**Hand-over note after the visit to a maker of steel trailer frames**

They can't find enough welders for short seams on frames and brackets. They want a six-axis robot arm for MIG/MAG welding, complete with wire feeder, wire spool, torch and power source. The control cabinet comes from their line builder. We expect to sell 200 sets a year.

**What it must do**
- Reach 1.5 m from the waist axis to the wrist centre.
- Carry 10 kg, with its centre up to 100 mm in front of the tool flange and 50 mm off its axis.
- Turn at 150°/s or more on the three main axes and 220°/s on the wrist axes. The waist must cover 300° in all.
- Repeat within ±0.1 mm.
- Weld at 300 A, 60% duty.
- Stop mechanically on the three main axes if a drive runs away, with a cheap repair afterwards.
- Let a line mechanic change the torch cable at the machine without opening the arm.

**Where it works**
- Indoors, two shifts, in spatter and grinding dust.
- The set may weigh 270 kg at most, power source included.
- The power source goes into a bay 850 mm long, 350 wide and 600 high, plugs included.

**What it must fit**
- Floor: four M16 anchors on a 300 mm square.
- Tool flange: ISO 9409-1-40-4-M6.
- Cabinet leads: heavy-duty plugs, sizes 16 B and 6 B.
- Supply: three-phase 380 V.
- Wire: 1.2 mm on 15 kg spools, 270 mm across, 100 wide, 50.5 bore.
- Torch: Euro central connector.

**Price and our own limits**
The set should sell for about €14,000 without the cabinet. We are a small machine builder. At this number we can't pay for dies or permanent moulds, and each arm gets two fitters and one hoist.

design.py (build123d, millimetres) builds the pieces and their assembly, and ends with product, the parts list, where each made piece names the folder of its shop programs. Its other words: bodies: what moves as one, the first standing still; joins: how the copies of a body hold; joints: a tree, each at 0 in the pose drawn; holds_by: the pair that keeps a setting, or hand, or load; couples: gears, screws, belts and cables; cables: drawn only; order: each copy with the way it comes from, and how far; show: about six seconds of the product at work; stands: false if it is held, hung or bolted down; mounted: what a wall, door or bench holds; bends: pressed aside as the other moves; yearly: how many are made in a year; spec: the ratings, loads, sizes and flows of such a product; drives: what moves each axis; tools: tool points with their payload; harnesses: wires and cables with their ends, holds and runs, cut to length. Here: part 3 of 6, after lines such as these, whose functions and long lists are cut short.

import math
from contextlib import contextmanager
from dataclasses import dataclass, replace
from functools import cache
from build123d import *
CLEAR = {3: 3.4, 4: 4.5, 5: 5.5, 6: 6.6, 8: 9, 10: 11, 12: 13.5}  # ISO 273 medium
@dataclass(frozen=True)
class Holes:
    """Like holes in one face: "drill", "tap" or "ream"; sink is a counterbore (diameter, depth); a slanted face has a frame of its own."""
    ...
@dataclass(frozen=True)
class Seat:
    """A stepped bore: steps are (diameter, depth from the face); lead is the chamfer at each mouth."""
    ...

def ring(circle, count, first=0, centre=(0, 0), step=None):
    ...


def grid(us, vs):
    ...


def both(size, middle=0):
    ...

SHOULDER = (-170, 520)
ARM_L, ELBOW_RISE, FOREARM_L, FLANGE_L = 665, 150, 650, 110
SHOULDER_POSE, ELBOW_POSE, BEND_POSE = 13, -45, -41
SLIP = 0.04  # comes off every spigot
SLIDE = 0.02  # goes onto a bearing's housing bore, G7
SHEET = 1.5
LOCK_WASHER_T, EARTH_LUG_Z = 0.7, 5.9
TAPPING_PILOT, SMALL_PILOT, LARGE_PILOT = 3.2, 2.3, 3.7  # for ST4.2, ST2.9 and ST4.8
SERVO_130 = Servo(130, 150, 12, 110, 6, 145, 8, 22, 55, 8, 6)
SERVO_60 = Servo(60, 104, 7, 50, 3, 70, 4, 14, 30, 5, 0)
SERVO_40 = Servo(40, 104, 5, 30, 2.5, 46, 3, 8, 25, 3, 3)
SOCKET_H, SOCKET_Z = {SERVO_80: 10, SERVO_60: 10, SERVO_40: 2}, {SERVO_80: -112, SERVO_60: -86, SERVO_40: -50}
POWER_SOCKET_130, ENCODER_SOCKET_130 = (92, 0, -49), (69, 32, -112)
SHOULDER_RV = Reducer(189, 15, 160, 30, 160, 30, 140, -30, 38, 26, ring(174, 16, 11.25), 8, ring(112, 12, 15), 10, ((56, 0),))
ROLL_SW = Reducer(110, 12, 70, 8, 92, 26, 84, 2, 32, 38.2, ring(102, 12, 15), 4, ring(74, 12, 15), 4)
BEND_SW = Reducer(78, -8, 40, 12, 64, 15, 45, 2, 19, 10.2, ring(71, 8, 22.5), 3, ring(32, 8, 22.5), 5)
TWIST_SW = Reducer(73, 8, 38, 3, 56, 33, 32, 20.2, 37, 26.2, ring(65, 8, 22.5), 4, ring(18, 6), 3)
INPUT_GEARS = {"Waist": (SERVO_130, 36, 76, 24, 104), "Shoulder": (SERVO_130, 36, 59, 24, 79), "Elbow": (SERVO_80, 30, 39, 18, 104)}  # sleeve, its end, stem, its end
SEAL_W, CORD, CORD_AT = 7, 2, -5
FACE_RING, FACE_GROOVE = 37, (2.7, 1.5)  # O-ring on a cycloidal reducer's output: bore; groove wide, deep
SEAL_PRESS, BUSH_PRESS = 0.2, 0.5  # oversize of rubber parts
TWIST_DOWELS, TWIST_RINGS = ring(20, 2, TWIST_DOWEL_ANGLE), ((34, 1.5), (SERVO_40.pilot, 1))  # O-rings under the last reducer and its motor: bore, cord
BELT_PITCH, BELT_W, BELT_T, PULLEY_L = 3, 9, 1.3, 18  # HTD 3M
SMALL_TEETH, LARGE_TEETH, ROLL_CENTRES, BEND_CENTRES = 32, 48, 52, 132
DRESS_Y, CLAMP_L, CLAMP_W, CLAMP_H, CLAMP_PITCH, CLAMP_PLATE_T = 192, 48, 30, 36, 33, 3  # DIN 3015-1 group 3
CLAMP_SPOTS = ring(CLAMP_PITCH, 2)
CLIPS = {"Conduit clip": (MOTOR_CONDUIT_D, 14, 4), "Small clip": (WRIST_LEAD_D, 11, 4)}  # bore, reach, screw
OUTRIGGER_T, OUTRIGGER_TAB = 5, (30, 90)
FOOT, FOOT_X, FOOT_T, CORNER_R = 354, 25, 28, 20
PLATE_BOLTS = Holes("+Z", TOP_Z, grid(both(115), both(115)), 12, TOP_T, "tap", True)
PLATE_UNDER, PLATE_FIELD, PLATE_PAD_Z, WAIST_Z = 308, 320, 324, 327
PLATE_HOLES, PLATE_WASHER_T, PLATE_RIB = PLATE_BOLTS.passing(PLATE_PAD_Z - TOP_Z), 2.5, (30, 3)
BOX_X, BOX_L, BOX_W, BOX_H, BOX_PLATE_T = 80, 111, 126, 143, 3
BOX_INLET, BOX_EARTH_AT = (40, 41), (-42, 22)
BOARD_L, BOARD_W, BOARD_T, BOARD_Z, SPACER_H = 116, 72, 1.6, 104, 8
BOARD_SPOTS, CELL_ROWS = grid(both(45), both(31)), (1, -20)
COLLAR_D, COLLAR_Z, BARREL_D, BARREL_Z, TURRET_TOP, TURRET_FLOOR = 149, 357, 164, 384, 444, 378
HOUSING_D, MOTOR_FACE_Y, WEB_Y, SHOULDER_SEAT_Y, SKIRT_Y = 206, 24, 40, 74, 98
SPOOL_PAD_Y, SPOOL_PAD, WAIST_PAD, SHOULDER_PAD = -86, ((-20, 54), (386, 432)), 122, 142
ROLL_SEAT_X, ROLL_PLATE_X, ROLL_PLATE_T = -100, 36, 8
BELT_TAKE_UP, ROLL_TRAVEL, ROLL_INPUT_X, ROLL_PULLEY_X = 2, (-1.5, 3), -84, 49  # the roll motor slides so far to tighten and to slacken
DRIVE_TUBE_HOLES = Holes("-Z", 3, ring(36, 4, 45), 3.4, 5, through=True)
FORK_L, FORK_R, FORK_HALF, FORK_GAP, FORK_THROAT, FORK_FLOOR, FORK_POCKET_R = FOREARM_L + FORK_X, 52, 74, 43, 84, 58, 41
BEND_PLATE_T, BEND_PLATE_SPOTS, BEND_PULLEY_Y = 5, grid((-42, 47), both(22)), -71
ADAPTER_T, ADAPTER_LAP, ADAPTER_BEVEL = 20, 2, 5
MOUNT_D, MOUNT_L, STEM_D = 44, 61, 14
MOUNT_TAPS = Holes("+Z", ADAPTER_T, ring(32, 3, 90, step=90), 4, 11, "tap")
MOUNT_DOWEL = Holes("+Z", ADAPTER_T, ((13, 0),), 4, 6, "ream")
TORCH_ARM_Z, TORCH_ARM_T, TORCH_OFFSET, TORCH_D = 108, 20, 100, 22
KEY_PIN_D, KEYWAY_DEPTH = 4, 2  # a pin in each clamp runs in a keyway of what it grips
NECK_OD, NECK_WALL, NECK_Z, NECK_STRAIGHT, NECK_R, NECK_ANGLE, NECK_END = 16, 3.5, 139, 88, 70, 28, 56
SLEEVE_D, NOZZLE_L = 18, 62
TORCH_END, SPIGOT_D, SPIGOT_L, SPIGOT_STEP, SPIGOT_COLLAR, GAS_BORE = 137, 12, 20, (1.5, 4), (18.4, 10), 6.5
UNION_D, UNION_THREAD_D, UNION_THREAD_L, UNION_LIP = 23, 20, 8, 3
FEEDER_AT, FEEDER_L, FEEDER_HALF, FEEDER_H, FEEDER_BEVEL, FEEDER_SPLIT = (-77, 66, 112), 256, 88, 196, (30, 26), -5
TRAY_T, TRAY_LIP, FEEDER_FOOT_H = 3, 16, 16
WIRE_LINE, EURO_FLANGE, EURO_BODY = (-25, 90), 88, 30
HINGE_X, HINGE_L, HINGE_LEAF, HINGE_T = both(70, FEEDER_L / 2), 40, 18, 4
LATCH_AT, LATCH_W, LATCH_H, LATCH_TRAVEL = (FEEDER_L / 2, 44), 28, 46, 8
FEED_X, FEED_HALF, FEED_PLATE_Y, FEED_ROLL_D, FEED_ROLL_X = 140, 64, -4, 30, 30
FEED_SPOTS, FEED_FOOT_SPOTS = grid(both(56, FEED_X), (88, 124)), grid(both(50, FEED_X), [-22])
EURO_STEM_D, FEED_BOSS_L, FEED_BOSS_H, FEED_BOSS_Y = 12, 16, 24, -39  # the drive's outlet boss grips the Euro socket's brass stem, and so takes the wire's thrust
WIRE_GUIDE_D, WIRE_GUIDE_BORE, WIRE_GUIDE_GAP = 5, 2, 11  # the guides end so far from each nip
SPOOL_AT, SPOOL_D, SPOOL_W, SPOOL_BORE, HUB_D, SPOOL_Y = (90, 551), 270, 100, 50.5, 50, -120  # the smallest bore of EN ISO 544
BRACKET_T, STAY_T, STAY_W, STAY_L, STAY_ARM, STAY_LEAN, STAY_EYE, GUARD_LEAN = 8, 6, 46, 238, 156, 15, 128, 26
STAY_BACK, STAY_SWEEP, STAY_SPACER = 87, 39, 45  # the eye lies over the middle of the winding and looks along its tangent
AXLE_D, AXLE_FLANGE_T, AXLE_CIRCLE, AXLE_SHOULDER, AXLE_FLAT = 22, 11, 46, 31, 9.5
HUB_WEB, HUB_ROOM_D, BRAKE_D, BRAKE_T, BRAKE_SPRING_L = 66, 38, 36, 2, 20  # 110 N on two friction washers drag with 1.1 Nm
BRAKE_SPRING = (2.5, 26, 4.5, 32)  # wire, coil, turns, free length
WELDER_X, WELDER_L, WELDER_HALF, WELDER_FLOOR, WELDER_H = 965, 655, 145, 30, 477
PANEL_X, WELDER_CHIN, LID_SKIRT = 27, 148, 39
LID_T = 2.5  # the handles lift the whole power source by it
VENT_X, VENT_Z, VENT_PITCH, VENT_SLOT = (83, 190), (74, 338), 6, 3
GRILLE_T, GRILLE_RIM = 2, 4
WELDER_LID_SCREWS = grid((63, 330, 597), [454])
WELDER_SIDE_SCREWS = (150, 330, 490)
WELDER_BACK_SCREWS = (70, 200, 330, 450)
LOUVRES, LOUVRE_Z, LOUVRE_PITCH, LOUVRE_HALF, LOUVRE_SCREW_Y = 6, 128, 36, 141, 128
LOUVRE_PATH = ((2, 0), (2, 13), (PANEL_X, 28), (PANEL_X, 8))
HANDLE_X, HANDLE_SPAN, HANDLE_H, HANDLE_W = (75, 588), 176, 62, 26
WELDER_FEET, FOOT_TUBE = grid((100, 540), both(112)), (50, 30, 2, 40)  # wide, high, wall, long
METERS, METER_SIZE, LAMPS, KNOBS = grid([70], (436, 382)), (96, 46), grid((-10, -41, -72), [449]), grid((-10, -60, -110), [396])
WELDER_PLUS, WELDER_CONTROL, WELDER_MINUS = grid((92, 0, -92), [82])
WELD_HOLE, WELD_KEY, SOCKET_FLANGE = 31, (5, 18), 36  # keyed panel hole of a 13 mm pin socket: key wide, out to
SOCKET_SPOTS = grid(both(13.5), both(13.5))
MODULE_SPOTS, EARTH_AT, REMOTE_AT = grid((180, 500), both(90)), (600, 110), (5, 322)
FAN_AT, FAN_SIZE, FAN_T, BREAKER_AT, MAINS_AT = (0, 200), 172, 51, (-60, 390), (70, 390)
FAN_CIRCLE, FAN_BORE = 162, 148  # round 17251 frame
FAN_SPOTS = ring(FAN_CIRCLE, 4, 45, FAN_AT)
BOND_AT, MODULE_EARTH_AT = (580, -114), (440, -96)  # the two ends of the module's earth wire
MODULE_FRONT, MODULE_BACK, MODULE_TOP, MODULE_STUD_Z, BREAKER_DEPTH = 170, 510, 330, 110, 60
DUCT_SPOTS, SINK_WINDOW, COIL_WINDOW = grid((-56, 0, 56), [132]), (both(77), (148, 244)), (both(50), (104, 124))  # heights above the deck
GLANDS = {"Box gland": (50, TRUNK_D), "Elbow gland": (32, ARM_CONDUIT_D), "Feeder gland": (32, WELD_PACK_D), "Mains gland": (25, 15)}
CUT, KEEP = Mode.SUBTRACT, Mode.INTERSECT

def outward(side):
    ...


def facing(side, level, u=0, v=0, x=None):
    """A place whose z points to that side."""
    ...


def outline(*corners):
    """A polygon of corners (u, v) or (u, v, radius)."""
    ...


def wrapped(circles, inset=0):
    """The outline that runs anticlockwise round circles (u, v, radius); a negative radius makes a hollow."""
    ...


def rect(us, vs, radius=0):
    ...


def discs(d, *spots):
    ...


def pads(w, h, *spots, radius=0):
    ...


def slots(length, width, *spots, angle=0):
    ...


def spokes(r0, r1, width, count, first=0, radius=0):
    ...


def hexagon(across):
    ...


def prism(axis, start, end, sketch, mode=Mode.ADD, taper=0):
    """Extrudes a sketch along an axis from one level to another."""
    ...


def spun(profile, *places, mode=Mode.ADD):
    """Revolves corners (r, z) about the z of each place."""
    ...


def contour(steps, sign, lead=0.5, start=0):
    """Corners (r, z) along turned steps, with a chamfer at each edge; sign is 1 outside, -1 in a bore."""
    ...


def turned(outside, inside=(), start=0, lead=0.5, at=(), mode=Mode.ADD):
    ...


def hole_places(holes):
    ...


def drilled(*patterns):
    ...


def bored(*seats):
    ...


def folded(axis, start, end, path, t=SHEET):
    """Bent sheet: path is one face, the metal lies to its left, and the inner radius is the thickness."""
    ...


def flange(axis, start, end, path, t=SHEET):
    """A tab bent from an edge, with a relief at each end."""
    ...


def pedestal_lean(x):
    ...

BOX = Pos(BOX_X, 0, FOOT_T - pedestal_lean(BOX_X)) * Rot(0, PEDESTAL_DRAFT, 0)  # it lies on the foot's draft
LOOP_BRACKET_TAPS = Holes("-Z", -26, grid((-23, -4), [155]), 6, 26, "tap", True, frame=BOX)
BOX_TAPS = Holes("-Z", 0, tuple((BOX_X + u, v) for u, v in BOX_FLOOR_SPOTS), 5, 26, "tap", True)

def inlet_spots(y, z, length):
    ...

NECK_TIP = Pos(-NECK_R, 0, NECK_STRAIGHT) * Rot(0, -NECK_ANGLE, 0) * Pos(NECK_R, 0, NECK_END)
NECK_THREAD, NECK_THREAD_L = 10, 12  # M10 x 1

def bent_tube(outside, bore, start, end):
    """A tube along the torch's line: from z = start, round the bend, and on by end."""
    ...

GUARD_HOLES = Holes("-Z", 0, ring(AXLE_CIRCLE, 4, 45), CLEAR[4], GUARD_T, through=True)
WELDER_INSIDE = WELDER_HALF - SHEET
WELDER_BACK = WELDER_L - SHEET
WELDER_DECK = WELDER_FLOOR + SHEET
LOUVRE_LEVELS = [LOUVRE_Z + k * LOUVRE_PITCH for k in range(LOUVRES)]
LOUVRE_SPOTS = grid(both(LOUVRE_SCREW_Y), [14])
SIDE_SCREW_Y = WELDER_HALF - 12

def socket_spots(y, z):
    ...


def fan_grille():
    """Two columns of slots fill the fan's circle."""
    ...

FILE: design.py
@cache
def make_welder_chassis():
    high, half, ear = WELDER_H - LID_T, WELDER_INSIDE, WELDER_LID_SCREWS[0][0] + 10
    with BuildPart() as piece:
        folded("Y", -half, half, [(PANEL_X, high), (PANEL_X, WELDER_FLOOR), (WELDER_BACK, WELDER_FLOOR), (WELDER_BACK, high)])
        prism("X", 0, WELDER_L, rect(both(half), (0, high), 3), KEEP)
        # The front wall's flanges take the lid's first screws, and the sides are screwed to the back wall
        flange("Z", 64, high - 7, [(ear, half), (PANEL_X, half), (PANEL_X, half - 10)])
        flange("Z", 64, high - 7, [(PANEL_X, 10 - half), (PANEL_X, -half), (ear, -half)])
        prism("Y", -half, half, outline((PANEL_X + 18, 60), (ear, 60), (ear, high - 36), (PANEL_X + 18, high - 90)), CUT)
        prism("Y", -half, half, discs(LARGE_PILOT, WELDER_LID_SCREWS[0]), CUT)
        flange("Y", *both(half - 10), [(PANEL_X + 16, high), (PANEL_X, high), (PANEL_X, high - 10)])
        flange("Y", *both(half - 10), [(WELDER_BACK, high - 10), (WELDER_BACK, high), (WELDER_BACK - 16, high)])
        prism("Z", WELDER_DECK + 4, high, pads(8, 4, *grid([WELDER_BACK], both(half))), CUT)  # clears the sides' bends
        front = (pads(*METER_SIZE, *METERS), discs(10, *LAMPS), discs(10, *KNOBS), discs(20.5, WELDER_CONTROL), discs(SMALL_PILOT, *socket_spots(*WELDER_CONTROL)),
                 discs(WELD_HOLE, WELDER_PLUS, WELDER_MINUS), *[rect(both(WELD_KEY[0] / 2, y), (z, z + WELD_KEY[1])) for y, z in (WELDER_PLUS, WELDER_MINUS)],
                 slots(110, 10, *grid(both(60), [z - 1 for z in LOUVRE_LEVELS])), discs(CLEAR[4], *[(y, z + v) for y, v in LOUVRE_SPOTS for z in LOUVRE_LEVELS]))
        back = (fan_grille(), discs(CLEAR[5], *FAN_SPOTS), discs(CLEAR[4], *grid([BREAKER_AT[0]], both(36, BREAKER_AT[1]))), discs(TAPPING_PILOT, *grid(both(SIDE_SCREW_Y), WELDER_BACK_SCREWS)),
                pads(55, 46, BREAKER_AT), discs(20.5, REMOTE_AT), discs(SMALL_PILOT, *socket_spots(*REMOTE_AT)), discs(GLANDS["Mains gland"][0] + 0.5, MAINS_AT))
        floor = (discs(CLEAR[4], *grid(WELDER_SIDE_SCREWS, both(SIDE_SCREW_Y)), *[(x + dx, y) for x, y in WELDER_FEET for dx in both(12)]), discs(CLEAR[6], *MODULE_SPOTS, EARTH_AT, BOND_AT))
        for axis, level, cuts in (("X", PANEL_X, front), ("X", WELDER_BACK - SHEET, back), ("Z", WELDER_FLOOR, floor)):
            for cut in cuts:
                prism(axis, level, level + SHEET, cut, CUT)
    return piece.part


def vent_field(rim=0):
    (left, right), (low, high) = VENT_X, VENT_Z
    return rect((left - rim, right + rim), (low - VENT_SLOT / 2 - rim, high + VENT_SLOT / 2 + rim), 1)


@cache
def make_vent_grille():
    with BuildPart() as piece:
        prism("Y", 0, GRILLE_T, vent_field(GRILLE_RIM))
        prism("Y", 0, GRILLE_T, pads(VENT_X[1] - VENT_X[0], VENT_SLOT, *grid([sum(VENT_X) / 2], range(VENT_Z[0], VENT_Z[1] + 1, VENT_PITCH))), CUT)
    return piece.part


@cache
def make_welder_near_side():
    y, top = -WELDER_HALF, WELDER_H - 2 * LID_T
    with BuildPart() as piece:
        prism("Y", y, y + SHEET, outline((PANEL_X, WELDER_DECK), (WELDER_L, WELDER_DECK), (WELDER_L, top), (0, top), (0, WELDER_CHIN)))
        flange("X", 136, 504, [(y, WELDER_DECK + 10), (y, WELDER_DECK), (y + 20, WELDER_DECK)])
        flange("Z", WELDER_CHIN + 4, top, [(0, y + 10), (0, y), (10, y)])
        prism("Y", y, y + SHEET, vent_field(), CUT)
        flange("Z", WELDER_DECK + 8, top, [(WELDER_L - 10, y), (WELDER_L, y), (WELDER_L, y + 22)])
        prism("X", WELDER_BACK, WELDER_L, discs(CLEAR[4], *grid([-SIDE_SCREW_Y], WELDER_BACK_SCREWS)), CUT)
        for cut in (discs(CLEAR[5], WELDER_LID_SCREWS[0]), discs(LARGE_PILOT, *WELDER_LID_SCREWS[1:])):
            prism("Y", y, y + SHEET, cut, CUT)
        prism("Z", WELDER_DECK, WELDER_DECK + SHEET, discs(TAPPING_PILOT, *grid(WELDER_SIDE_SCREWS, [-SIDE_SCREW_Y])), CUT)
    return piece.part


@cache
def make_welder_far_side():
    with BuildPart() as piece:
        add(make_welder_near_side())
        mirror(about=Plane.XZ, mode=Mode.REPLACE)
    return piece.part


@cache
def make_welder_lid():
    half, low = WELDER_HALF + LID_T, WELDER_H - LID_SKIRT
    with BuildPart() as piece:
        folded("X", 0, WELDER_L, [(half, low), (half, WELDER_H), (-half, WELDER_H), (-half, low)], LID_T)
        prism("Y", -half, half, discs(CLEAR[5], *WELDER_LID_SCREWS), CUT)
        prism("Z", WELDER_H - LID_T, WELDER_H, discs(CLEAR[6], *grid(HANDLE_X, both(HANDLE_SPAN / 2))), CUT)
    return piece.part


@cache
def make_louvre():
    with BuildPart() as piece:
        folded("Y", *both(LOUVRE_HALF), LOUVRE_PATH[::-1])
        prism("X", PANEL_X - SHEET, PANEL_X, discs(TAPPING_PILOT, *LOUVRE_SPOTS), CUT)
    return piece.part


DUCT_AT, DUCT_MOUTH = (FAN_AT[0], FAN_AT[1] - WELDER_DECK), WELDER_BACK - 2 * SHEET - FAN_T - 0.5


@cache
def make_duct_plate():
    # It shuts the square duct round the fan's round frame
    with BuildPart() as piece:
        prism("X", DUCT_MOUTH, DUCT_MOUTH + SHEET, pads(FAN_SIZE, FAN_SIZE, DUCT_AT, radius=1))
        prism("X", DUCT_MOUTH, DUCT_MOUTH + SHEET, discs(FAN_BORE, DUCT_AT), CUT)
    return piece.part


@cache
def make_air_duct():
    # A tray that leads all of the fan's air into the module
    (left, right), (low, high), mouth = both(FAN_SIZE / 2, DUCT_AT[0]), both(FAN_SIZE / 2, DUCT_AT[1]), DUCT_MOUTH
    x, corner = MODULE_BACK, 2 * SHEET + 0.5
    with BuildPart() as piece:
        folded("Y", left + corner, right - corner, [(mouth, high), (x, high), (x, low), (mouth, low)])
        folded("Z", low + corner, high - corner, [(mouth, right), (x, right), (x, left), (mouth, left)])
        for y in (left, right - SHEET):
            prism("Y", y, y + SHEET, rect((x + 6, mouth), (low + SHEET, high - SHEET)))
        for z in (low, high - SHEET):
            prism("Z", z, z + SHEET, rect((x + 6, mouth), (left + SHEET + 0.4, right - SHEET - 0.4)))
        for cut in (rect(*SINK_WINDOW, 3), rect(*COIL_WINDOW, 3), discs(CLEAR[4], *DUCT_SPOTS)):
            prism("X", x, x + SHEET, cut, CUT)
    return piece.part


FOOT_PILOTS = Holes("+Z", FOOT_TUBE[1], grid(both(12), [0]), TAPPING_PILOT, FOOT_TUBE[2], through=True)


@cache
def make_welder_foot():
    wide, high, wall, long = FOOT_TUBE
    with BuildPart() as piece:
        prism("Y", *both(long / 2), rect(both(wide / 2), (0, high), 2 * wall))
        prism("Y", *both(long / 2), rect(both(wide / 2 - wall), (wall, high - wall), wall), CUT)
        drilled(FOOT_PILOTS)
    return piece.part


# ================================================================ standard parts
CAP_HEAD = {3: (5.5, 2.5), 4: (7, 3), 5: (8.5, 4), 6: (10, 5), 8: (13, 6), 10: (16, 8), 12: (18, 10)}  # ISO 4762: head, key


@cache
def make_cap_screw(d, length):
    head, key = CAP_HEAD[d]
    with BuildPart() as piece:
        spun([(0, -length), (0.4 * d, -length), (d / 2, 0.1 * d - length), (d / 2, 0), (head / 2, 0), (head / 2, 0.9 * d), (head / 2 - 0.1 * d, d), (0, d)])
        prism("Z", 0.45 * d, d, hexagon(key), CUT)
    return piece.part


def make_earth_stud():
    return make_cap_screw(6, 20)


@cache
def make_tapping_screw(d, length):
    with BuildPart() as piece:
        spun([(0, -length), (0.1 * d, -length), (d / 2, 0.8 * d - length), (d / 2, 0), (0.95 * d, 0), (0.95 * d, 0.8 * d, 0.45 * d), (0, 0.8 * d)])
        for size in ((d, 0.2 * d), (0.2 * d, d)):
            prism("Z", 0.4 * d, d, pads(*size), CUT)
    return piece.part


@cache
def make_set_screw(d, length):
    with BuildPart() as piece:
        turned(((d, 0),), start=-length, lead=0.4)
        prism("Z", -d / 2, 0, hexagon(d / 2), CUT)
    return piece.part


@cache
def make_nut(d, across, high):
    with BuildPart() as piece:
        prism("Z", 0, high, hexagon(across))
        prism("Z", 0, high, discs(d), CUT)
    return piece.part


@cache
def make_ring(bore, outside, high, lead=0):
    """A washer, dowel, spacer or bush."""
    with BuildPart() as piece:
        turned(((outside, high),), ((bore, high),) if bore else (), lead=lead)
    return piece.part


BALL_D, INNER_RING_T = 3.5, 1.9  # 6805 and 6807


@cache
def make_inner_ring(bore, outside, wide):
    with BuildPart() as piece:
        turned(((bore + 2 * INNER_RING_T, wide),), ((bore, wide),), lead=0)
        with Locations((0, 0, wide / 2)):
            Torus((bore + outside) / 4, BALL_D / 2 + 0.05, mode=CUT)
    return piece.part


@cache
def make_outer_ring(bore, outside, wide):
    with BuildPart() as piece:
        turned(((outside, wide),), ((bore + 2 * INNER_RING_T + 0.1, wide),), lead=0)
        with Locations((0, 0, wide / 2)):
            Torus((bore + outside) / 4, BALL_D / 2)
    return piece.part


@cache
def make_lip_seal(shaft, outside):
    a, b = shaft / 2, (outside + SEAL_PRESS) / 2
    with BuildPart() as piece:
        spun([(a + 0.8, 0), (b, 0), (b, SEAL_W), (b - 1.5, SEAL_W), (b - 1.5, 2), (a + 2.2, 2), (a + 2.2, SEAL_W - 1), (a, SEAL_W - 1), (a, SEAL_W - 2.5)])
    return piece.part


def o_ring_bore(reducer):
    return reducer.spigot - 3.2


@cache
def make_o_ring(bore, cord=CORD):
    with BuildPart() as piece:
        Torus((bore + cord) / 2, cord / 2)
    return piece.part


@cache
def make_gland(thread, bore):
    with BuildPart() as piece:
        spun([(0, -8), (thread / 2, -8), (thread / 2, 7), (thread / 2 + 2, 7), (thread / 2 + 2, 24, 4), (0, 24)])
        prism("Z", 0, 5, hexagon(thread + 5))
        turned(((bore + 4, 14), (bore, 24)), start=-8, lead=0, mode=CUT)
    return piece.part


CLIP_T = 1.5


@cache
def make_p_clip(bundle, reach, screw):
    centre = (reach, bundle / 2 + CLIP_T)
    with BuildPart() as piece:
        prism("Y", -5, 5, rect((-5, reach), (0, 2 * CLIP_T)))
        prism("Y", -5, 5, discs(bundle + 2 * CLIP_T, centre))
        prism("Y", -5, 5, discs(bundle, centre), CUT)
        prism("Z", 0, 2 * CLIP_T, discs(CLEAR[screw]), CUT)
    return piece.part


@cache
def make_hose_clamp(bore):
    with BuildPart() as piece:
        prism("Z", 0, CLAMP_H, pads(CLAMP_L, CLAMP_W, radius=3))
        prism("Y", *both(CLAMP_W / 2), discs(bore, (0, CLAMP_H / 2)), CUT)
        prism("Z", 0, CLAMP_H, discs(CLEAR[6], *CLAMP_SPOTS), CUT)
    return piece.part


@cache
def make_clamp_plate():
    with BuildPart() as piece:
        prism("Z", 0, CLAMP_PLATE_T, pads(CLAMP_L, CLAMP_W, radius=3))
        prism("Z", 0, CLAMP_PLATE_T, discs(CLEAR[6], *CLAMP_SPOTS), CUT)
    return piece.part


# ================================================================ servos, reducers, belts
def rotor_steps(m, air=0):
    """Code disc, brake disc, magnets and shaft, from the back."""
    return tuple((d + air, z) for d, z in ((0.4 * m.frame, -0.88 * m.length), (m.shaft, -0.72 * m.length), (0.6 * m.frame, -0.68 * m.length),
                                           (m.shaft, -0.58 * m.length), (0.48 * m.frame, -0.14 * m.length), (m.shaft, m.shaft_l)))


@cache
def make_servo(m):
    half, large = m.frame / 2, m == SERVO_130
    back, notch = -m.length + 24 * large, m.circle / math.sqrt(8) - CAP_HEAD[m.screw][0] / 2 - 1.5
    with BuildPart() as piece:
        prism("Z", back, 0, pads(m.frame, m.frame, radius=0.09 * m.frame))
        prism("Z", back, -m.flange, pads(40, 40, *grid(both(notch + 20), both(notch + 20)), radius=4), CUT)
        prism("Z", -m.flange, 0, discs(CLEAR[m.screw], *ring(m.circle, 4, 45)), CUT)
        prism("Z", 0, m.pilot_h, discs(m.pilot - SLIP))
        if large:
            ribs = (-36, -29, -22, 22, 29, 36)
            prism("Z", back + 14, -m.flange, pads(3, 3, *grid(both(half), ribs), *grid(ribs, both(half))), CUT)
            spun([(0, back), (54, back), (52, back - 5), (46, back - 5), (43, -m.length, 3), (0, -m.length)])
            prism("Z", -m.length, back - 7, spokes(42, 48, 2.5, 36), CUT)
            prism("Z", back - 8, back, discs(6, *ring(100, 4, 45)))  # screws of the encoder's cap
            prism("Z", back, back + 3, discs(8, *ring(120, 4, 25)), CUT)  # tie bolts
            prism("Z", 4 - m.length, back, rect((36, 58), both(10), 3))  # way of the encoder's lead
            prism("X", half - 2, half + 5, pads(52, 52, POWER_SOCKET_130[1:], radius=4))
            prism("X", half - 2, POWER_SOCKET_130[0] - 5, pads(44, 44, POWER_SOCKET_130[1:], radius=4), taper=6)
            prism("X", half, POWER_SOCKET_130[0] + 8, discs(20, POWER_SOCKET_130[1:]))
            prism("X", half - 2, ENCODER_SOCKET_130[0], discs(16, ENCODER_SOCKET_130[1:]))
        else:
            prism("X", half, half + SOCKET_H[m], discs(12, (0, SOCKET_Z[m])) if m == SERVO_40 else rect(both(14), (SOCKET_Z[m] - 16, SOCKET_Z[m]), 1))
        turned(rotor_steps(m, 0.1), start=-0.92 * m.length, lead=0, mode=CUT)
    return piece.part


def keyway(m, start, end, mode):
    prism("Y", 0, m.shaft / 2 + 0.4 * m.key + 0.2 * (mode == CUT), rect(both(m.key / 2), (start, end)), mode)  # DIN 6885


@cache
def make_rotor(m):
    with BuildPart() as piece:
        turned(rotor_steps(m), start=-0.92 * m.length, lead=0)
        keyway(m, m.pilot_h + 11, m.shaft_l - 2, Mode.ADD)
        if m.end_screw:
            prism("Z", m.shaft_l - 3 * m.end_screw, m.shaft_l, discs(m.end_screw), CUT)
    return piece.part


def output_steps(r, air):
    """The output of a reducer, with the collar of its main bearing."""
    middle = (r.heel + r.nose_l) / 2
    return (r.output + air, middle + 1), (r.output + 4 + air, middle + 5), (r.output + air, r.face)


@cache
def make_reducer_case(r):
    steps = ((r.spigot - SLIP, 0), (r.flange - SLIP, r.flange_t), (r.nose, r.nose_l)) if r.flange_t > 0 else ((r.spigot, r.flange_t), (r.flange, 0), (r.nose - SLIP, r.nose_l))
    with BuildPart() as piece:
        turned(steps, ((r.bore, r.nose_l),), start=-r.spigot_l)
        turned(output_steps(r, 0.1), start=r.heel, lead=0, mode=CUT)
        prism("Z", 0, r.flange_t, discs(CLEAR[r.case_screw], *r.case_spots), CUT)
        if r.dowel:
            turned(((r.spigot + 1, CORD_AT + 1.4),), ((o_ring_bore(r), CORD_AT + 1.4),), start=CORD_AT - 1.4, lead=0, mode=CUT)
        if r == TWIST_SW:
            prism("Z", r.flange_t, r.nose_l, discs(12, *r.case_spots), CUT)  # flutes
    return piece.part


def output_depth(r):
    return 2 * r.output_screw + 2


@cache
def make_reducer_output(r):
    with BuildPart() as piece:
        turned(output_steps(r, -SLIP), () if r in (BEND_SW, TWIST_SW) else ((r.bore, r.face),), start=r.heel)
        prism("Z", r.face - output_depth(r), r.face, discs(r.output_screw, *r.output_spots), CUT)
        if r.dowel:
            prism("Z", r.face - 10, r.face, discs(6, *r.dowel), CUT)
            turned(*[((FACE_RING + CORD + s * FACE_GROOVE[0], r.face),) for s in (1, -1)], start=r.face - FACE_GROOVE[1], lead=0, mode=CUT)
        if r == SHOULDER_RV:
            prism("Z", r.heel, 12, discs(39), CUT)
        if r == TWIST_SW:
            prism("Z", r.face - 5, r.face, discs(3, *TWIST_DOWELS), CUT)
    return piece.part


@cache
def make_input_gear(m, sleeve, land, stem, reach):
    """The teeth pass the lip seal with 6 mm to spare; a cone then opens the lip onto the sleeve."""
    start, r = m.pilot_h + 0.5, sleeve / 2
    with BuildPart() as piece:
        spun([(r, start), (r, land - 3), (r - 1.5, land), (stem / 2, land), (stem / 2, reach - 0.5), (stem / 2 - 0.5, reach),
              *contour(((m.shaft + 0.02, m.shaft_l), (CLEAR[m.end_screw], reach)), -1, start=start)[::-1]])
        keyway(m, 0, m.shaft_l, CUT)
        prism("Z", reach - 14, reach, spokes(stem / 2 - 2.5, stem, stem / 11, 14), CUT)
    return piece.part


ROLL_INPUT_Z = ROLL_SEAT_X - ROLL_INPUT_X
TWIST_INPUT_END = SERVO_40.shaft_l + 2


@cache
def make_roll_wave_generator():
    with BuildPart() as piece:
        turned(((44, -ROLL_SW.spigot_l - 0.5), (ROLL_SW.bore - 0.2, 28)), ((28, 28),), start=ROLL_INPUT_Z)
        prism("Z", ROLL_INPUT_Z, ROLL_INPUT_Z + 7, discs(3, *DRIVE_TUBE_HOLES.spots), CUT)
    return piece.part


@cache
def make_bend_wave_generator():
    end = BEND_PULLEY_Y + FORK_FLOOR - PULLEY_L
    with BuildPart() as piece:
        turned(((10, BEND_SW.heel - 0.5),), start=end)
        prism("X", 4.5, 6, rect(both(4), (end, end + 8)), CUT)
    return piece.part


@cache
def make_twist_wave_generator():
    with BuildPart() as piece:
        turned(((TWIST_SW.bore - 0.2, TWIST_INPUT_END + 3),), ((SERVO_40.shaft + 0.02, SERVO_40.shaft_l), (CLEAR[3], TWIST_INPUT_END), (8, TWIST_INPUT_END + 3)), start=10, lead=0.3)
        keyway(SERVO_40, 0, SERVO_40.shaft_l, CUT)
    return piece.part


def pulley_r(teeth):
    return teeth * BELT_PITCH / math.tau - 0.38


@cache
def make_pulley(teeth, bore):
    """Only a motor's pulley has flanges: the belt slides sideways onto the driven one."""
    r, drives = pulley_r(teeth), bore == SERVO_60.shaft
    rim = ((2 * r + 4, 1), (2 * r, BELT_W + 2), (2 * r + 4, BELT_W + 3)) if drives else ((2 * r, BELT_W + 3),)
    with BuildPart() as piece:
        turned((*rim, (bore + 12, PULLEY_L)), ((bore + 0.02, PULLEY_L),), lead=0)
        prism("Z", drives, BELT_W + 3 - drives, discs(1.9, *ring(2 * r - 0.6, teeth)), CUT)
        prism("X", 0, r, discs(4, (0, PULLEY_L - 3)), CUT)
        if drives:
            keyway(SERVO_60, 0, PULLEY_L, CUT)
    return piece.part


@cache
def make_belt(teeth, centres):
    wheels = ((0, 0, pulley_r(teeth)), (centres, 0, pulley_r(SMALL_TEETH)))
    with BuildPart() as piece:
        prism("Z", 0, BELT_W, wrapped(wheels, -BELT_T))
        prism("Z", 0, BELT_W, wrapped(wheels), CUT)
    return piece.part


# ================================================================ sockets and plugs
PLUG_RISE, PLUG_REACH, SOCKET_COLLAR, SOCKET_BACK, LEAD_PLUG_L, INSERT_DEPTH = 60, 56, 14, 20, 52, 12
WELD_COLLAR, WELD_CUP, WELD_BACK, SOCKET_FLANGE_T = 24, 8, 44, 3


@cache
def make_motor_plug():
    with BuildPart() as piece:
        with BuildLine(Plane.XZ):
            FilletPolyline((0, 0), (0, PLUG_RISE), (PLUG_REACH, PLUG_RISE), radius=18)
        with BuildSketch():
            Circle(12)
        sweep()
        turned(((28, 14),))
        prism("Z", 0, 8, discs(20), CUT)
    return piece.part


@cache
def make_inlet(length):
    """A rectangular heavy-duty bulkhead socket with its two locking levers."""
    end = length / 2 - 10
    with BuildPart() as piece:
        prism("Z", 0, 4, pads(43, length, radius=3))
        prism("Z", 4, 26, pads(37, 2 * end, radius=4))
        prism("Z", -INSERT_DEPTH, 0, pads(34, 2 * end - 10, radius=2))
        prism("Z", 16, 26, pads(31, 2 * end - 6, radius=2), CUT)
        prism("Z", 0, 4, discs(CLEAR[4], *inlet_spots(0, 0, length)), CUT)
        for s in (-1, 1):
            hook = outline((s * 2, 12), (s * end, 12, 5), (s * end, 38, 10), (s * (end - 24), 46, 2), (s * (end - 24), 37), (s * (end - 13), 34, 3), (s * (end - 15), 24, 3), (s * 2, 22))
            for x in (-21, 18.5):
                prism("X", x, x + 2.5, hook)
    return piece.part


@cache
def make_weld_socket():
    """Its key stops it turning in the panel; its clamp terminal takes a 95 mm2 ferrule, 25 long."""
    with BuildPart() as piece:
        turned(((22, -16), (25, -5), (WELD_HOLE - 0.4, 0), (42, 10), (36, 14), (42, WELD_COLLAR)), start=-WELD_BACK)
        prism("Z", 0.1 - SHEET, 0, rect(both(WELD_KEY[0] / 2 - 0.2), (0.3 - WELD_KEY[1], 0)))
        prism("Z", 3, WELD_COLLAR, discs(10, *ring(48, 8)), CUT)
        prism("Z", WELD_COLLAR - SOCKET_COLLAR, WELD_COLLAR, discs(13), CUT)
    return piece.part


@cache
def make_socket_cup():
    with BuildPart() as piece:
        turned(((42, WELD_CUP),), ((WELD_HOLE, 4.5), (25.4, WELD_CUP)))
    return piece.part


@cache
def make_control_socket():
    with BuildPart() as piece:
        turned(((20, 0), (26, SOCKET_COLLAR)), start=-SOCKET_BACK)
        prism("Z", 0, SOCKET_FLANGE_T, pads(SOCKET_FLANGE, SOCKET_FLANGE, radius=3))
        prism("Z", 0, SOCKET_FLANGE_T, discs(CLEAR[3], *SOCKET_SPOTS), CUT)
        prism("Z", 0, SOCKET_COLLAR, discs(13), CUT)
    return piece.part


@cache
def make_lead_plug(grip, tail):
    with BuildPart() as piece:
        spun([(0, -12), (6.5, -12), (6.5, 0), (grip / 2, 0), (grip / 2, 22, 6), (tail / 2, LEAD_PLUG_L), (0, LEAD_PLUG_L)])
    return piece.part


@cache
def make_bulkhead_union():
    with BuildPart() as piece:
        turned(((12, 20),), start=-12)
        prism("Z", 0, 5, hexagon(16))
        prism("Z", -12, 20, discs(4), CUT)
    return piece.part


@cache
def make_wire_funnel():
    with BuildPart() as piece:
        spun([(6, 0), (13, 0), (13, 22, 1), (10, 22), (1.8, 14, 12), (1.8, 7), (6, 7)])
    return piece.part


# ================================================================ welding gear
MOUNT_Z = ADAPTER_T - ADAPTER_LAP
TORCH_TOP, DIFFUSER_L, TIP_THREAD_L = 76, 34, 7
UNION_Z = TORCH_END - UNION_THREAD_L + 0.5, TORCH_END + SPIGOT_COLLAR[1] + UNION_LIP
LINER_Z, LINER_D, LINER_BORE = 80, 4, 1.6


def pin_way(d, end):
    prism("Z", TORCH_ARM_Z + 6, end, rect(both(KEY_PIN_D / 2 + 0.01), (-d, KEYWAY_DEPTH + 0.2 - d / 2)), CUT)


@cache
def make_crash_mount():
    end = MOUNT_Z + MOUNT_L
    with BuildPart() as piece:
        turned(((12 - SLIP, MOUNT_Z), (MOUNT_D, end), (STEM_D, end + 12), (20, end + 22), (17, TORCH_ARM_Z), (STEM_D - SLIP, TORCH_ARM_Z + TORCH_ARM_T + 3)), start=MOUNT_Z - 4)
        prism("Z", MOUNT_Z + 3, end - 12, rect((18, 35), both(11), 3))  # switch housing
        prism("Z", MOUNT_Z, end, discs(CLEAR[4], *MOUNT_TAPS.spots), CUT)
        prism("Z", MOUNT_Z + 22, end, discs(8, *MOUNT_TAPS.spots), CUT)
        prism("Z", MOUNT_Z, MOUNT_Z + 5, discs(MOUNT_DOWEL.d + SLIDE, *MOUNT_DOWEL.spots), CUT)
        pin_way(STEM_D, TORCH_END)
    return piece.part


@cache
def make_torch_body():
    floor = TORCH_END - SPIGOT_L - 0.5
    with BuildPart() as piece:
        turned(((25, TORCH_ARM_Z), (TORCH_D - SLIP, TORCH_END - UNION_THREAD_L), (UNION_THREAD_D, TORCH_END)), ((2, floor), (SPIGOT_D, TORCH_END)), start=TORCH_TOP)
        prism("Z", floor, floor + SPIGOT_STEP[1], rect((SPIGOT_STEP[0] + SLIDE, 7), both(7)))
        prism("Z", LINER_Z, TORCH_END, discs(GAS_BORE), CUT)
        prism("Z", TORCH_TOP, LINER_Z, pads(2.4, 6), CUT)  # gas way past the liner's seat
        pin_way(TORCH_D, TORCH_END)
    return piece.part

@cache
def make_union_nut():
    start, end = UNION_Z
    with BuildPart() as piece:
        turned(((UNION_D, end),), ((UNION_THREAD_D, TORCH_END + 1), (SPIGOT_COLLAR[0] + 0.6, end - UNION_LIP), (NECK_OD + 0.6, end)), start=start, lead=0.2)
    return piece.part


@cache
def make_neck_sleeve():
    with BuildPart() as piece:
        bent_tube(SLEEVE_D, NECK_OD, UNION_Z[1] + 0.5 - NECK_Z, NECK_END)
    return piece.part


@cache
def make_neck_liner():
    with BuildPart() as piece:
        bent_tube(LINER_D, LINER_BORE, LINER_Z - NECK_Z, NECK_END + DIFFUSER_L - TIP_THREAD_L)
    return piece.part


@cache
def make_diffuser():
    with BuildPart() as piece:
        turned(((NECK_THREAD, 0), (14, 12), (10, DIFFUSER_L)), ((6, DIFFUSER_L),), start=-10, lead=0.3)
        prism("X", -6, 6, discs(2.5, (0, 19)), CUT)
    return piece.part


@cache
def make_contact_tip():
    with BuildPart() as piece:
        spun([(0.7, -TIP_THREAD_L), (3, -TIP_THREAD_L), (3, 0), (4, 0), (4, 20), (2, 26), (0.7, 26)])
    return piece.part


@cache
def make_gas_nozzle():
    with BuildPart() as piece:
        spun([(7, 0), (SLEEVE_D / 2, 0), (SLEEVE_D / 2, NOZZLE_L - 26), (8, NOZZLE_L), (6.5, NOZZLE_L), (7, NOZZLE_L - 26)])
        turned(((SLEEVE_D + 1.5, 30),), ((SLEEVE_D - 2, 30),), start=14)  # grip band
    return piece.part


@cache
def make_feeder_foot():
    with BuildPart() as piece:
        turned(((20, FEEDER_FOOT_H),), ((6, FEEDER_FOOT_H),), lead=0)
        prism("Z", *both(1, FEEDER_FOOT_H / 2), discs(8))
    return piece.part


EURO_NOSE, EURO_BLOCK, TORCH_PLUG_L = 22, 17, 104


@cache
def make_euro_socket():
    with BuildPart() as piece:
        turned(((EURO_STEM_D - SLIP, -56), (EURO_BODY, 0), (EURO_FLANGE, 6), (54, EURO_NOSE - 10), (40, EURO_NOSE)), ((3, EURO_NOSE),), start=-89, lead=0)
        prism("X", -EURO_BLOCK, -5, rect(both(10), (-56, -14)))  # clamp terminal, gas and trigger connections
        prism("Z", 0, 6, discs(CLEAR[4], *ring(66, 3, 90)), CUT)
    return piece.part


@cache
def make_torch_plug():
    with BuildPart() as piece:
        spun([(20, -9), (26, -9, 2), (26, 18, 5), (21, 20), (21, 32, 4), (15.5, 36), (13.5, TORCH_PLUG_L), (0, TORCH_PLUG_L), (0, 0), (20, 0)])
    return piece.part


FEED_ROLLS = grid(both(FEED_ROLL_X, FEED_X), both(FEED_ROLL_D / 2 + 0.1, WIRE_LINE[1]))
FEED_PINION, FEED_SOCKET, VALVE_H = (FEED_X, FEED_ROLLS[0][1]), (FEED_X + 84, FEED_PLATE_Y + 42, 88), 50
FEED_OUTLET, FEED_INLET = grid(both(FEED_HALF - FEED_BOSS_L / 2, FEED_X), [WIRE_LINE[1]])


@cache
def make_feed_drive():
    y = FEED_PLATE_Y
    with BuildPart() as piece:
        prism("Y", y - 12, y, rect(both(FEED_HALF, FEED_X), (46, 134), 8))
        prism("Y", y, y + 44, rect(both(40, FEED_X), (34, 110), 18))  # worm gearbox
        prism("X", FEED_X, FEED_X + 100, discs(58, (y + 42, 52)))  # motor
        prism("Z", 70, FEED_SOCKET[2], pads(18, 14, FEED_SOCKET[:2]))
        for x in both(FEED_ROLL_X, FEED_X):  # pressure arms and their knobs
            prism("Y", y - 30, y - 12, rect(both(24, x), (123, 133), 3))
            prism("Z", 130, 160, discs(18, (x, y - 19)))
        prism("Y", FEED_BOSS_Y, y - 12, pads(FEED_BOSS_L, FEED_BOSS_H, FEED_OUTLET, FEED_INLET, radius=3))
        prism("Y", y - 26, y - 12, pads(12, 12, (FEED_X, WIRE_LINE[1] + 7)))  # post of the middle guide
        for xs in (both(FEED_ROLL_X - WIRE_GUIDE_GAP, FEED_X), (FEED_X + FEED_ROLL_X + WIRE_GUIDE_GAP, FEED_INLET[0])):
            prism("X", *xs, discs(WIRE_GUIDE_D, WIRE_LINE))
        prism("X", *both(FEED_HALF, FEED_X), discs(WIRE_GUIDE_BORE, WIRE_LINE), CUT)
        bored(Seat("-X", FEED_OUTLET[0] - FEED_BOSS_L / 2, WIRE_LINE, ((EURO_STEM_D, FEED_BOSS_L),)),
              Seat("+X", FEED_INLET[0] + FEED_BOSS_L / 2, WIRE_LINE, ((WIRE_GUIDE_BORE, FEED_BOSS_L),), 3))
        prism("Y", FEED_BOSS_Y, WIRE_LINE[0], discs(6, FEED_OUTLET), CUT)
        prism("Y", y - 12, y - 2, discs(10.1, *FEED_ROLLS, FEED_PINION), CUT)
        prism("Y", y - 10, y, discs(5, *FEED_SPOTS), CUT)
    return piece.part


@cache
def make_feed_roll():
    r = FEED_ROLL_D / 2
    with BuildPart() as piece:
        spun([(0, -10), (5, -10), (5, 1), (r, 1), (r, 8.3), (r - 0.8, 9), (r, 9.7), (r, 14), (0, 14)])
    return piece.part


@cache
def make_feed_pinion():
    with BuildPart() as piece:
        turned(((10, 1), (2 * FEED_ROLL_X - FEED_ROLL_D - 0.4, 6)), start=-10, lead=0)
    return piece.part


@cache
def make_gas_valve():
    with BuildPart() as piece:
        prism("Z", 0, 3, pads(52, 22, radius=4))
        prism("Z", 0, VALVE_H, pads(26, 46, radius=4))
        prism("Z", 0, 3, discs(CLEAR[4], *grid(both(20), [0])), CUT)
    return piece.part


@cache
def make_hinge_leaf(side):
    third, axis = HINGE_L / 4, (0, HINGE_T + 0.5)
    with BuildPart() as piece:
        prism("Z", 0, HINGE_T, rect(both(HINGE_L / 2), sorted((side * 5, side * HINGE_LEAF)), 2))
        for a, b in ((-2 * third, -third), (third, 2 * third)) if side > 0 else ((0.1 - third, third - 0.1),):
            prism("X", a, b, wrapped(((*axis, HINGE_T), (side * 6, HINGE_T / 2, HINGE_T / 2 - 0.2))))
        prism("X", -third, third, discs(3 + 0.1 * (side < 0), axis), Mode.ADD if side > 0 else CUT)
        prism("Z", 0, HINGE_T, discs(CLEAR[3], *grid(both(12), [side * 12])), CUT)
    return piece.part


@cache
def make_latch_body():
    with BuildPart() as piece:
        prism("Z", 0, 2, pads(LATCH_W, LATCH_H, radius=2))
        prism("Z", -11, 0, pads(LATCH_W - 4.2, LATCH_H - 4.2))
        prism("Y", -8, 8, outline((-12.6, -SHEET), (12.6, -SHEET), (11.5, -6), (-11.5, -6)))  # snap barbs
        prism("Z", -9, 2, rect(both(8.1), (-14, 6 + LATCH_TRAVEL)), CUT)
        prism("Z", -9, -7, rect(both(6.1), (-30, 0)), CUT)
    return piece.part


@cache
def make_latch_slider():
    with BuildPart() as piece:
        prism("Z", -8.9, 1, rect(both(8), (-14, 6)))
        prism("Z", -8.9, -7.1, rect(both(6), (-28.5, 0)))
        prism("Z", -5, 1, rect(both(6), (-11, 3), 2), CUT)
    return piece.part


HUB_Z, HUB_FLANGE_T = SPOOL_PAD_Y - BRACKET_T - SPOOL_Y, 6
AXLE_L = HUB_Z + HUB_WEB + 2 * BRAKE_T + BRAKE_SPRING_L


@cache
def make_spool_axle():
    with BuildPart() as piece:
        turned(((60, AXLE_FLANGE_T), (AXLE_SHOULDER, HUB_Z - HUB_FLANGE_T - BRAKE_T), (AXLE_D, AXLE_L)))
        prism("Z", HUB_Z + HUB_WEB, AXLE_L, rect((AXLE_FLAT, AXLE_D), both(AXLE_D)), CUT)
        prism("Z", AXLE_L - 22, AXLE_L, discs(10), CUT)
        for holes in (discs(6, *ring(AXLE_CIRCLE, 4)), discs(4, *GUARD_HOLES.spots)):
            prism("Z", 0, AXLE_FLANGE_T, holes, CUT)
    return piece.part


@cache
def make_keyed_washer():
    with BuildSketch() as eye:
        add(discs(AXLE_D + 0.2))
        add(rect((AXLE_FLAT + 0.1, AXLE_D), both(AXLE_D)), mode=CUT)
    with BuildPart() as piece:
        prism("Z", 0, BRAKE_T, discs(BRAKE_D))
        prism("Z", 0, BRAKE_T, eye.sketch, CUT)
    return piece.part


@cache
def make_brake_spring():
    wire, coil, turns, _ = BRAKE_SPRING
    with BuildPart() as piece:
        with BuildLine():
            path = Helix(BRAKE_SPRING_L / turns, BRAKE_SPRING_L, coil / 2)
        with BuildSketch(Plane(path @ 0, z_dir=path % 0)):
            Circle(wire / 2)
        sweep(is_frenet=True)
        prism("Z", 0, BRAKE_SPRING_L, pads(BRAKE_D, BRAKE_D), KEEP)  # ground ends
    return piece.part


@cache
def make_spool_hub():
    with BuildPart() as piece:
        turned(((104, 0), (HUB_D, SPOOL_W - 1), (48, SPOOL_W + 9)), ((AXLE_D + 0.2, HUB_WEB), (HUB_ROOM_D, SPOOL_W + 9)), start=-HUB_FLANGE_T)
        prism("Z", 0, 12, discs(9, (0, 44.5)))  # drive pin, EN ISO 544
    return piece.part


@cache
def make_spool_cap():
    with BuildPart() as piece:
        spun([(24, 0), (34, 0), (34, 13, 3), (0, 13), (0, 10), (24, 10)])
    return piece.part


@cache
def make_spool():
    with BuildPart() as piece:
        turned(((SPOOL_D, 5), (150, SPOOL_W - 7), (SPOOL_D, SPOOL_W - 3)), ((142, SPOOL_W - 3),), lead=0)
        for outside, inside in ((SPOOL_D, SPOOL_D - 6), (178, 172)):
            turned(((outside, SPOOL_W),), ((inside, SPOOL_W),), start=SPOOL_W - 3, lead=0)
        prism("Z", SPOOL_W - 3, SPOOL_W - 0.5, spokes(87, SPOOL_D / 2 - 2, 2.5, 18))
        prism("Z", 0, SPOOL_W - 5, spokes(28, 73, 3, 6))
        prism("Z", 0, SPOOL_W - 5, wrapped(((0, 28, 3), (0, 44.5, 8))))
        turned(((SPOOL_BORE + 9, SPOOL_W),), lead=0)
        prism("Z", 0, SPOOL_W, discs(SPOOL_BORE), CUT)
        prism("Z", 0, SPOOL_W, discs(10, (0, 44.5)), CUT)
    return piece.part


@cache
def make_handle():
    a, h = HANDLE_SPAN / 2, HANDLE_H
    with BuildPart() as piece:
        prism("X", *both(HANDLE_W / 2), outline((-a - 15, 0), (15 - a, 0), (34 - a, h - 16, 10), (a - 34, h - 16, 10), (a - 15, 0), (a + 15, 0), (a - 20, h, 22), (20 - a, h, 22)))
        sides = piece.faces().sort_by(Axis.X)
        fillet([edge for edge in sides[0].edges() + sides[-1].edges() if edge.center().Z > 1], 4)
        prism("Z", 0, 14, discs(6, *grid([0], both(a))), CUT)
        prism("Z", 16, h, discs(12, *grid([0], both(a))), CUT)
    return piece.part


MODULE_STUDS, MODULE_BASE_T = grid([MODULE_FRONT + 26], both(56)), 8


@cache
def make_inverter_module():
    with BuildPart() as piece:
        prism("Z", 0, MODULE_BASE_T, rect((MODULE_FRONT - 6, MODULE_BACK + 6), both(104), 6))
        prism("Z", 8, MODULE_STUD_Z, rect((MODULE_FRONT, 290), both(70), 12))  # output choke and rectifier
        prism("Y", -60, 60, discs(128, (400, 68)))  # transformer
        prism("Z", 8, 140, pads(8, 180, (310, 0), (MODULE_BACK - 4, 0)))
        for cut in (rect(*COIL_WINDOW, 3), discs(4, *DUCT_SPOTS)):
            prism("X", MODULE_BACK - 8, MODULE_BACK, cut, CUT)
        prism("X", MODULE_FRONT, MODULE_BACK, rect(both(92), (140, 260)))  # heat sink
        prism("X", MODULE_FRONT, MODULE_BACK, pads(9, 96, *grid(range(-72, 73, 12), [196])), CUT)
        prism("Z", 260, MODULE_TOP, pads(90, 170, (MODULE_FRONT + 45, 0), (MODULE_BACK - 45, 0), radius=4))  # control and input stages
        prism("Z", 260, 360, discs(50, *grid((305, 370), both(40))))  # link capacitors
        prism("Z", MODULE_STUD_Z, MODULE_STUD_Z + 12, discs(10, *MODULE_STUDS))
        prism("Z", 0, MODULE_BASE_T, discs(6, *MODULE_SPOTS, MODULE_EARTH_AT), CUT)
    return piece.part


@cache
def make_fan():
    with BuildPart() as piece:
        turned(((FAN_SIZE, 7), (FAN_BORE + 6, FAN_T - 7), (FAN_SIZE, FAN_T)))
        turned(((FAN_BORE, FAN_T),), ((64, FAN_T),), lead=0, mode=CUT)
        prism("Z", 14, 18, spokes(28, FAN_BORE / 2 + 1, 24, 5))
        prism("Z", 0, FAN_T, discs(4.2, *ring(FAN_CIRCLE, 4, 45)), CUT)
    return piece.part


@cache
def make_breaker():
    with BuildPart() as piece:
        prism("Z", 0, BREAKER_DEPTH, pads(54, 84))
        prism("Z", -8, 0, pads(54, 45))
        prism("Z", -18, -8, pads(48, 9, radius=2))
        prism("Z", 0, 12, discs(TAPPING_PILOT, *grid([0], both(36))), CUT)
    return piece.part


PANEL_DEPTH = 30


@cache
def make_control_panel():
    with BuildPart() as piece:
        prism("X", SHEET, PANEL_DEPTH, rect(both(128), (352, 468), 4))
        prism("X", 0, SHEET, pads(METER_SIZE[0] - 0.3, METER_SIZE[1] - 0.3, *METERS))
        prism("X", 0, -5, pads(METER_SIZE[0] + 0.8, METER_SIZE[1] + 0.8, *METERS), taper=12)  # the meters' bezels snap through the wall
        prism("X", -5, -3, pads(METER_SIZE[0] - 12, METER_SIZE[1] - 12, *METERS), CUT)
        prism("X", -4, SHEET, discs(9, *KNOBS))  # the potentiometers' threaded bushes
        for holes in (discs(6.1, *KNOBS), discs(6, *LAMPS)):
            prism("X", -4, 12, holes, CUT)
    return piece.part


@cache
def make_meter_glass():
    with BuildPart() as piece:
        prism("Z", 0, 1.5, pads(METER_SIZE[0] - 12, METER_SIZE[1] - 12))
    return piece.part


@cache
def make_lamp():
    with BuildPart() as piece:
        spun([(0, -12), (3, -12), (3, 0), (6.5, 0), (6.5, 2), (4, 3), (4, 8, 3.5), (0, 8)])
    return piece.part


@cache
def make_knob():
    with BuildPart() as piece:
        spun([(0, -12), (3, -12), (3, 5), (8, 5), (8, 1), (16, 1), (16, 4), (13, 5), (12, 20, 2), (0, 20)])
        prism("Z", 6, 20, discs(6, *ring(28, 8)), CUT)
    return piece.part


BASE = Location()
ARM = Pos(SHOULDER[0], 0, SHOULDER[1]) * Rot(0, SHOULDER_POSE, 0)
ELBOW = ARM * Pos(0, 0, ARM_L) * Rot(0, ELBOW_POSE, 0)
ROLL = ELBOW * Pos(0, 0, ELBOW_RISE)
FORK = ROLL * Pos(-FOREARM_L, 0, 0)
WRIST = FORK * Rot(0, BEND_POSE, 0)
TOOL = WRIST * facing("-X", -FLANGE_L, x="+Z")
TIP = TOOL * Pos(TORCH_OFFSET, 0, NECK_Z) * NECK_TIP
FEEDER = ROLL * Pos(*FEEDER_AT)
SPOOL = facing("-Y", SPOOL_Y, *SPOOL_AT)
STAY = Pos(SPOOL_AT[0], SPOOL_PAD_Y + STAY_SPACER, SPOOL_AT[1]) * Rot(0, STAY_LEAN, 0) * Pos(STAY_BACK, 0, 0)
WELDER = Pos(WELDER_X, 0, 0)


def point(frame, x=0, y=0, z=0):
    return [round(v, 3) for v in (frame * Pos(x, y, z)).position]


def heading(frame, side="+Z"):
    return [round(v, 6) for v in (frame * Pos(outward(side))).position - frame.position]


def up(place, z):
    return place * Pos(0, 0, z)


def under(place, z):
    """The place that faces the other way, z behind this one."""
    return up(place, -z) * Rot(180, 0, 0)


# ================================================================ places, bodies and order of assembly
# Cap screws are class 12.9; they and the set screws go in with medium thread locker.
PLACES, BODIES, JOINS, STEPS = {}, {"base": []}, [], [[]]


def copies(name, places, body):
    have = PLACES.setdefault(name, [])
    names = [f"{name}-{len(have) + k + 1}" for k in range(len(places))]
    have += places
    BODIES.setdefault(body, []).extend(names)
    return names


def step(names, way, travel, **words):
    STEPS[-1].append({"put": names, **(words or {"from": way, "travel": travel})})
    return names


def fit(name, places, body, travel=60, side="+Z", join=None, **words):
    """Puts copies of a piece; they come from that side of their own place."""
    places = places if isinstance(places, list) else [places]
    names = step(copies(name, places, body), heading(places[0], side), travel, **words)
    JOINS.extend([copy, *join] for copy in names if join)
    return names


def fit_unit(parts, place, travel=60, side="+Z"):
    """Puts the parts (name, body) of one bought unit together."""
    return step([copies(name, [place], body)[0] for name, body in parts], heading(place, side), travel)


def at_spots(place, spots, z=0):
    return [place * Pos(u, v, z) for u, v in spots]


def on_face(frame, side, level, spots):
    return [frame * facing(side, level, *s) for s in spots]


def screws(d, length, places, body, **words):
    return fit(f"Screw M{d}x{length}", places, body, length + 2, **words)


def screw_into(frame, holes, grip, length, body):
    return screws(holes.d, length, [up(place, grip) for place in on_face(frame, holes.side, holes.level, holes.spots)], body)


def sheet_screws(places, body, name="Sheet screw"):
    return fit(name, places, body, 14)


def moves(frame, *legs):
    """A way in by several straight moves (side, length), from the place outward."""
    return [[round(length * v, 3) for v in heading(frame, side)] for side, length in legs]


@contextmanager
def group(name, way=None, travel=0, **words):
    STEPS.append([])
    yield
    steps = STEPS.pop()
    STEPS[-1].append({"group": name, "steps": steps})
    step(["@" + name], way, travel, **words)


def screw_beside_tube(frame, holes, grip, length, body="forearm"):
    """Screws between a tube's flanges come in from either side."""
    places = [up(place, grip) for place in on_face(frame, holes.side, holes.level, holes.spots)]
    for side in ("-Y", "+Y"):
        half = [place for place in places if place.position.dot(outward(side)) > 0]
        screws(holes.d, length, half, body, path=moves(half[0], ("+Z", length + 2)) + moves(BASE, (side, 80)))


def fit_through_sheet(name, place, body, thread):
    fit(name, place, body, 16)
    fit(f"Lock nut M{thread}", under(place, SHEET), body, 14)


def fit_control_socket(place):
    fit("Control socket", place, "base", 40)
    sheet_screws(at_spots(place, SOCKET_SPOTS, SOCKET_FLANGE_T), "base", "Socket screw")


def fit_clip(name, place, body):
    fit(name, place, body, 20)
    screws(CLIPS[name][2], 12, up(place, 2 * CLIP_T), body)


def fit_clamps(conduit_clamp, place, body, length=80):
    """A clamp for the servo conduit and, on it, one for the welding pack."""
    for k, name in enumerate((conduit_clamp, "Pack clamp", "Clamp plate")):
        fit(name, up(place, k * CLAMP_H), body, 20)
    return screws(6, length, at_spots(place, CLAMP_SPOTS, 2 * CLAMP_H + CLAMP_PLATE_T), body)


def fit_stop_pin(pin, sleeve, place, frame, tap, body):
    """The place is at the pin's tip."""
    copy, = fit(pin, place, body, 110)
    fit("Set screw M6x8", up(frame * hole_places(tap)[0], 8 - tap.depth - SLIP / 2), body, 20)
    fit(sleeve, place, body, 35, "-Z", (copy, "glue"))


def fit_earth_stud(place):
    """An earth stud through a sheet; the place is on the masked spot of its inner face."""
    fit("Earth stud", under(place, SHEET), "base", 22)
    for name, z in (("Lock washer", 0), ("Nut M6", LOCK_WASHER_T), ("Lock washer", EARTH_LUG_Z), ("Nut M6", EARTH_LUG_Z + LOCK_WASHER_T)):
        fit(name, up(place, z), "base", 20)


def fit_cycloidal(axis, r, case, case_body, carrier, carrier_body, length):
    with group(f"{axis} reducer", heading(case), 80):
        step(copies(f"{axis} reducer case", [case], case_body) + copies(f"{axis} reducer carrier", [carrier], carrier_body), heading(case), 60)
        fit("Dowel 6x16", at_spots(carrier, r.dowel, r.face - 10), carrier_body, 20, join=(f"{axis} reducer carrier-1", "press"))  # the carrier's back stands on the anvil
        fit(f"{axis} O-ring", up(case, CORD_AT), case_body, 40, "-Z")
    screws(r.case_screw, length, at_spots(case, r.case_spots, r.flange_t), case_body)
    fit("Face O-ring", up(carrier, r.face - FACE_GROOVE[1] + CORD / 2), carrier_body, 20)


def fit_geared_servo(axis, place, body, end_screw, length):
    m, *_, reach = INPUT_GEARS[axis]
    rotor = f"{axis.lower()} rotor"
    with group(f"{axis} motor", heading(place, "-Z"), 190):
        fit_unit(((f"Servo {m.frame}", body), (f"Servo {m.frame} rotor", rotor)), place)
        fit(f"{axis} input gear", place, rotor)
        screws(m.end_screw, end_screw, up(place, reach), rotor)
    screws(m.screw, length, at_spots(under(place, m.flange), ring(m.circle, 4, 45)), body)


def fit_pulley(name, place, body, shaft_r):
    fit(name, place, body, 25)
    fit("Set screw M4x6", place * facing("+X", shaft_r + 6, 0, PULLEY_L - 3), body, 8)


# Pedestal and connector box
BOARD = BOX * facing("+X", SPACER_H, 0, BOARD_Z)
BOX_GLAND, BOX_EARTH = BOX * facing("+Y", BOX_W / 2, *BOX_INLET) * Rot(0, 0, -15), BOX * facing("+X", SHEET, *BOX_EARTH_AT)
fit("Pedestal", BASE, "base")
with group("connector box", heading(BOX, "+X"), 170):
    fit("Box chassis", BOX, "base")
    fit("Box front", BOX, "base", join=("Box chassis-1", "weld"))
    fit("Box hood", BOX, "base", 150, join=("Box chassis-1", "weld"))
    fit("Box frame", BOX, "base", 20, "+X", ("Box hood-1", "weld"))
    JOINS.extend([["Box front-1", "Box hood-1", "weld"], ["Box frame-1", "Box chassis-1", "weld"], ["Box frame-1", "Box front-1", "weld"]])
    fit_earth_stud(BOX_EARTH)
    fit("Board spacer", at_spots(BOARD, BOARD_SPOTS, -SPACER_H), "base", 12, "-Z", ("Box front-1", "press"))
    fit("Battery board", BOARD, "base", 120)
    fit("Screw M3x6", at_spots(BOARD, BOARD_SPOTS, BOARD_T), "base", 120)
BOX_WASHERS = [Pos(u, v, FOOT_T - pedestal_lean(u - 4) + BOX_PLATE_T) for u, v in BOX_TAPS.spots]  # they cut the paint, and so earth the pedestal
for places, side in ((BOX_WASHERS[:2], "-X"), (BOX_WASHERS[2:], "+Y")):
    fit("Lock washer M5", places, "base", path=moves(BASE, ("+Z", 20), (side, 240)))
    screws(5, 16, [up(place, LOCK_WASHER_T) for place in places], "base", path=moves(BASE, ("+Z", 20), (side, 240)))
fit("Loop bracket", BOX, "base", 30)
screws(6, 20, at_spots(BOX, LOOP_BRACKET_TAPS.spots, OUTRIGGER_T), "base")

# J1, the waist
WAIST = Pos(0, 0, WAIST_Z)
WAIST_MOTOR, SHOULDER_MOTOR = facing("-Z", TURRET_TOP), facing("+Y", MOTOR_FACE_Y, *SHOULDER, x="+Z")
fit("Mounting plate", BASE, "base")
fit("Washer M12", at_spots(BASE, PLATE_BOLTS.spots, PLATE_PAD_Z), "base", 20)
screw_into(BASE, PLATE_BOLTS, PLATE_HOLES.depth + PLATE_WASHER_T, 50, "base")
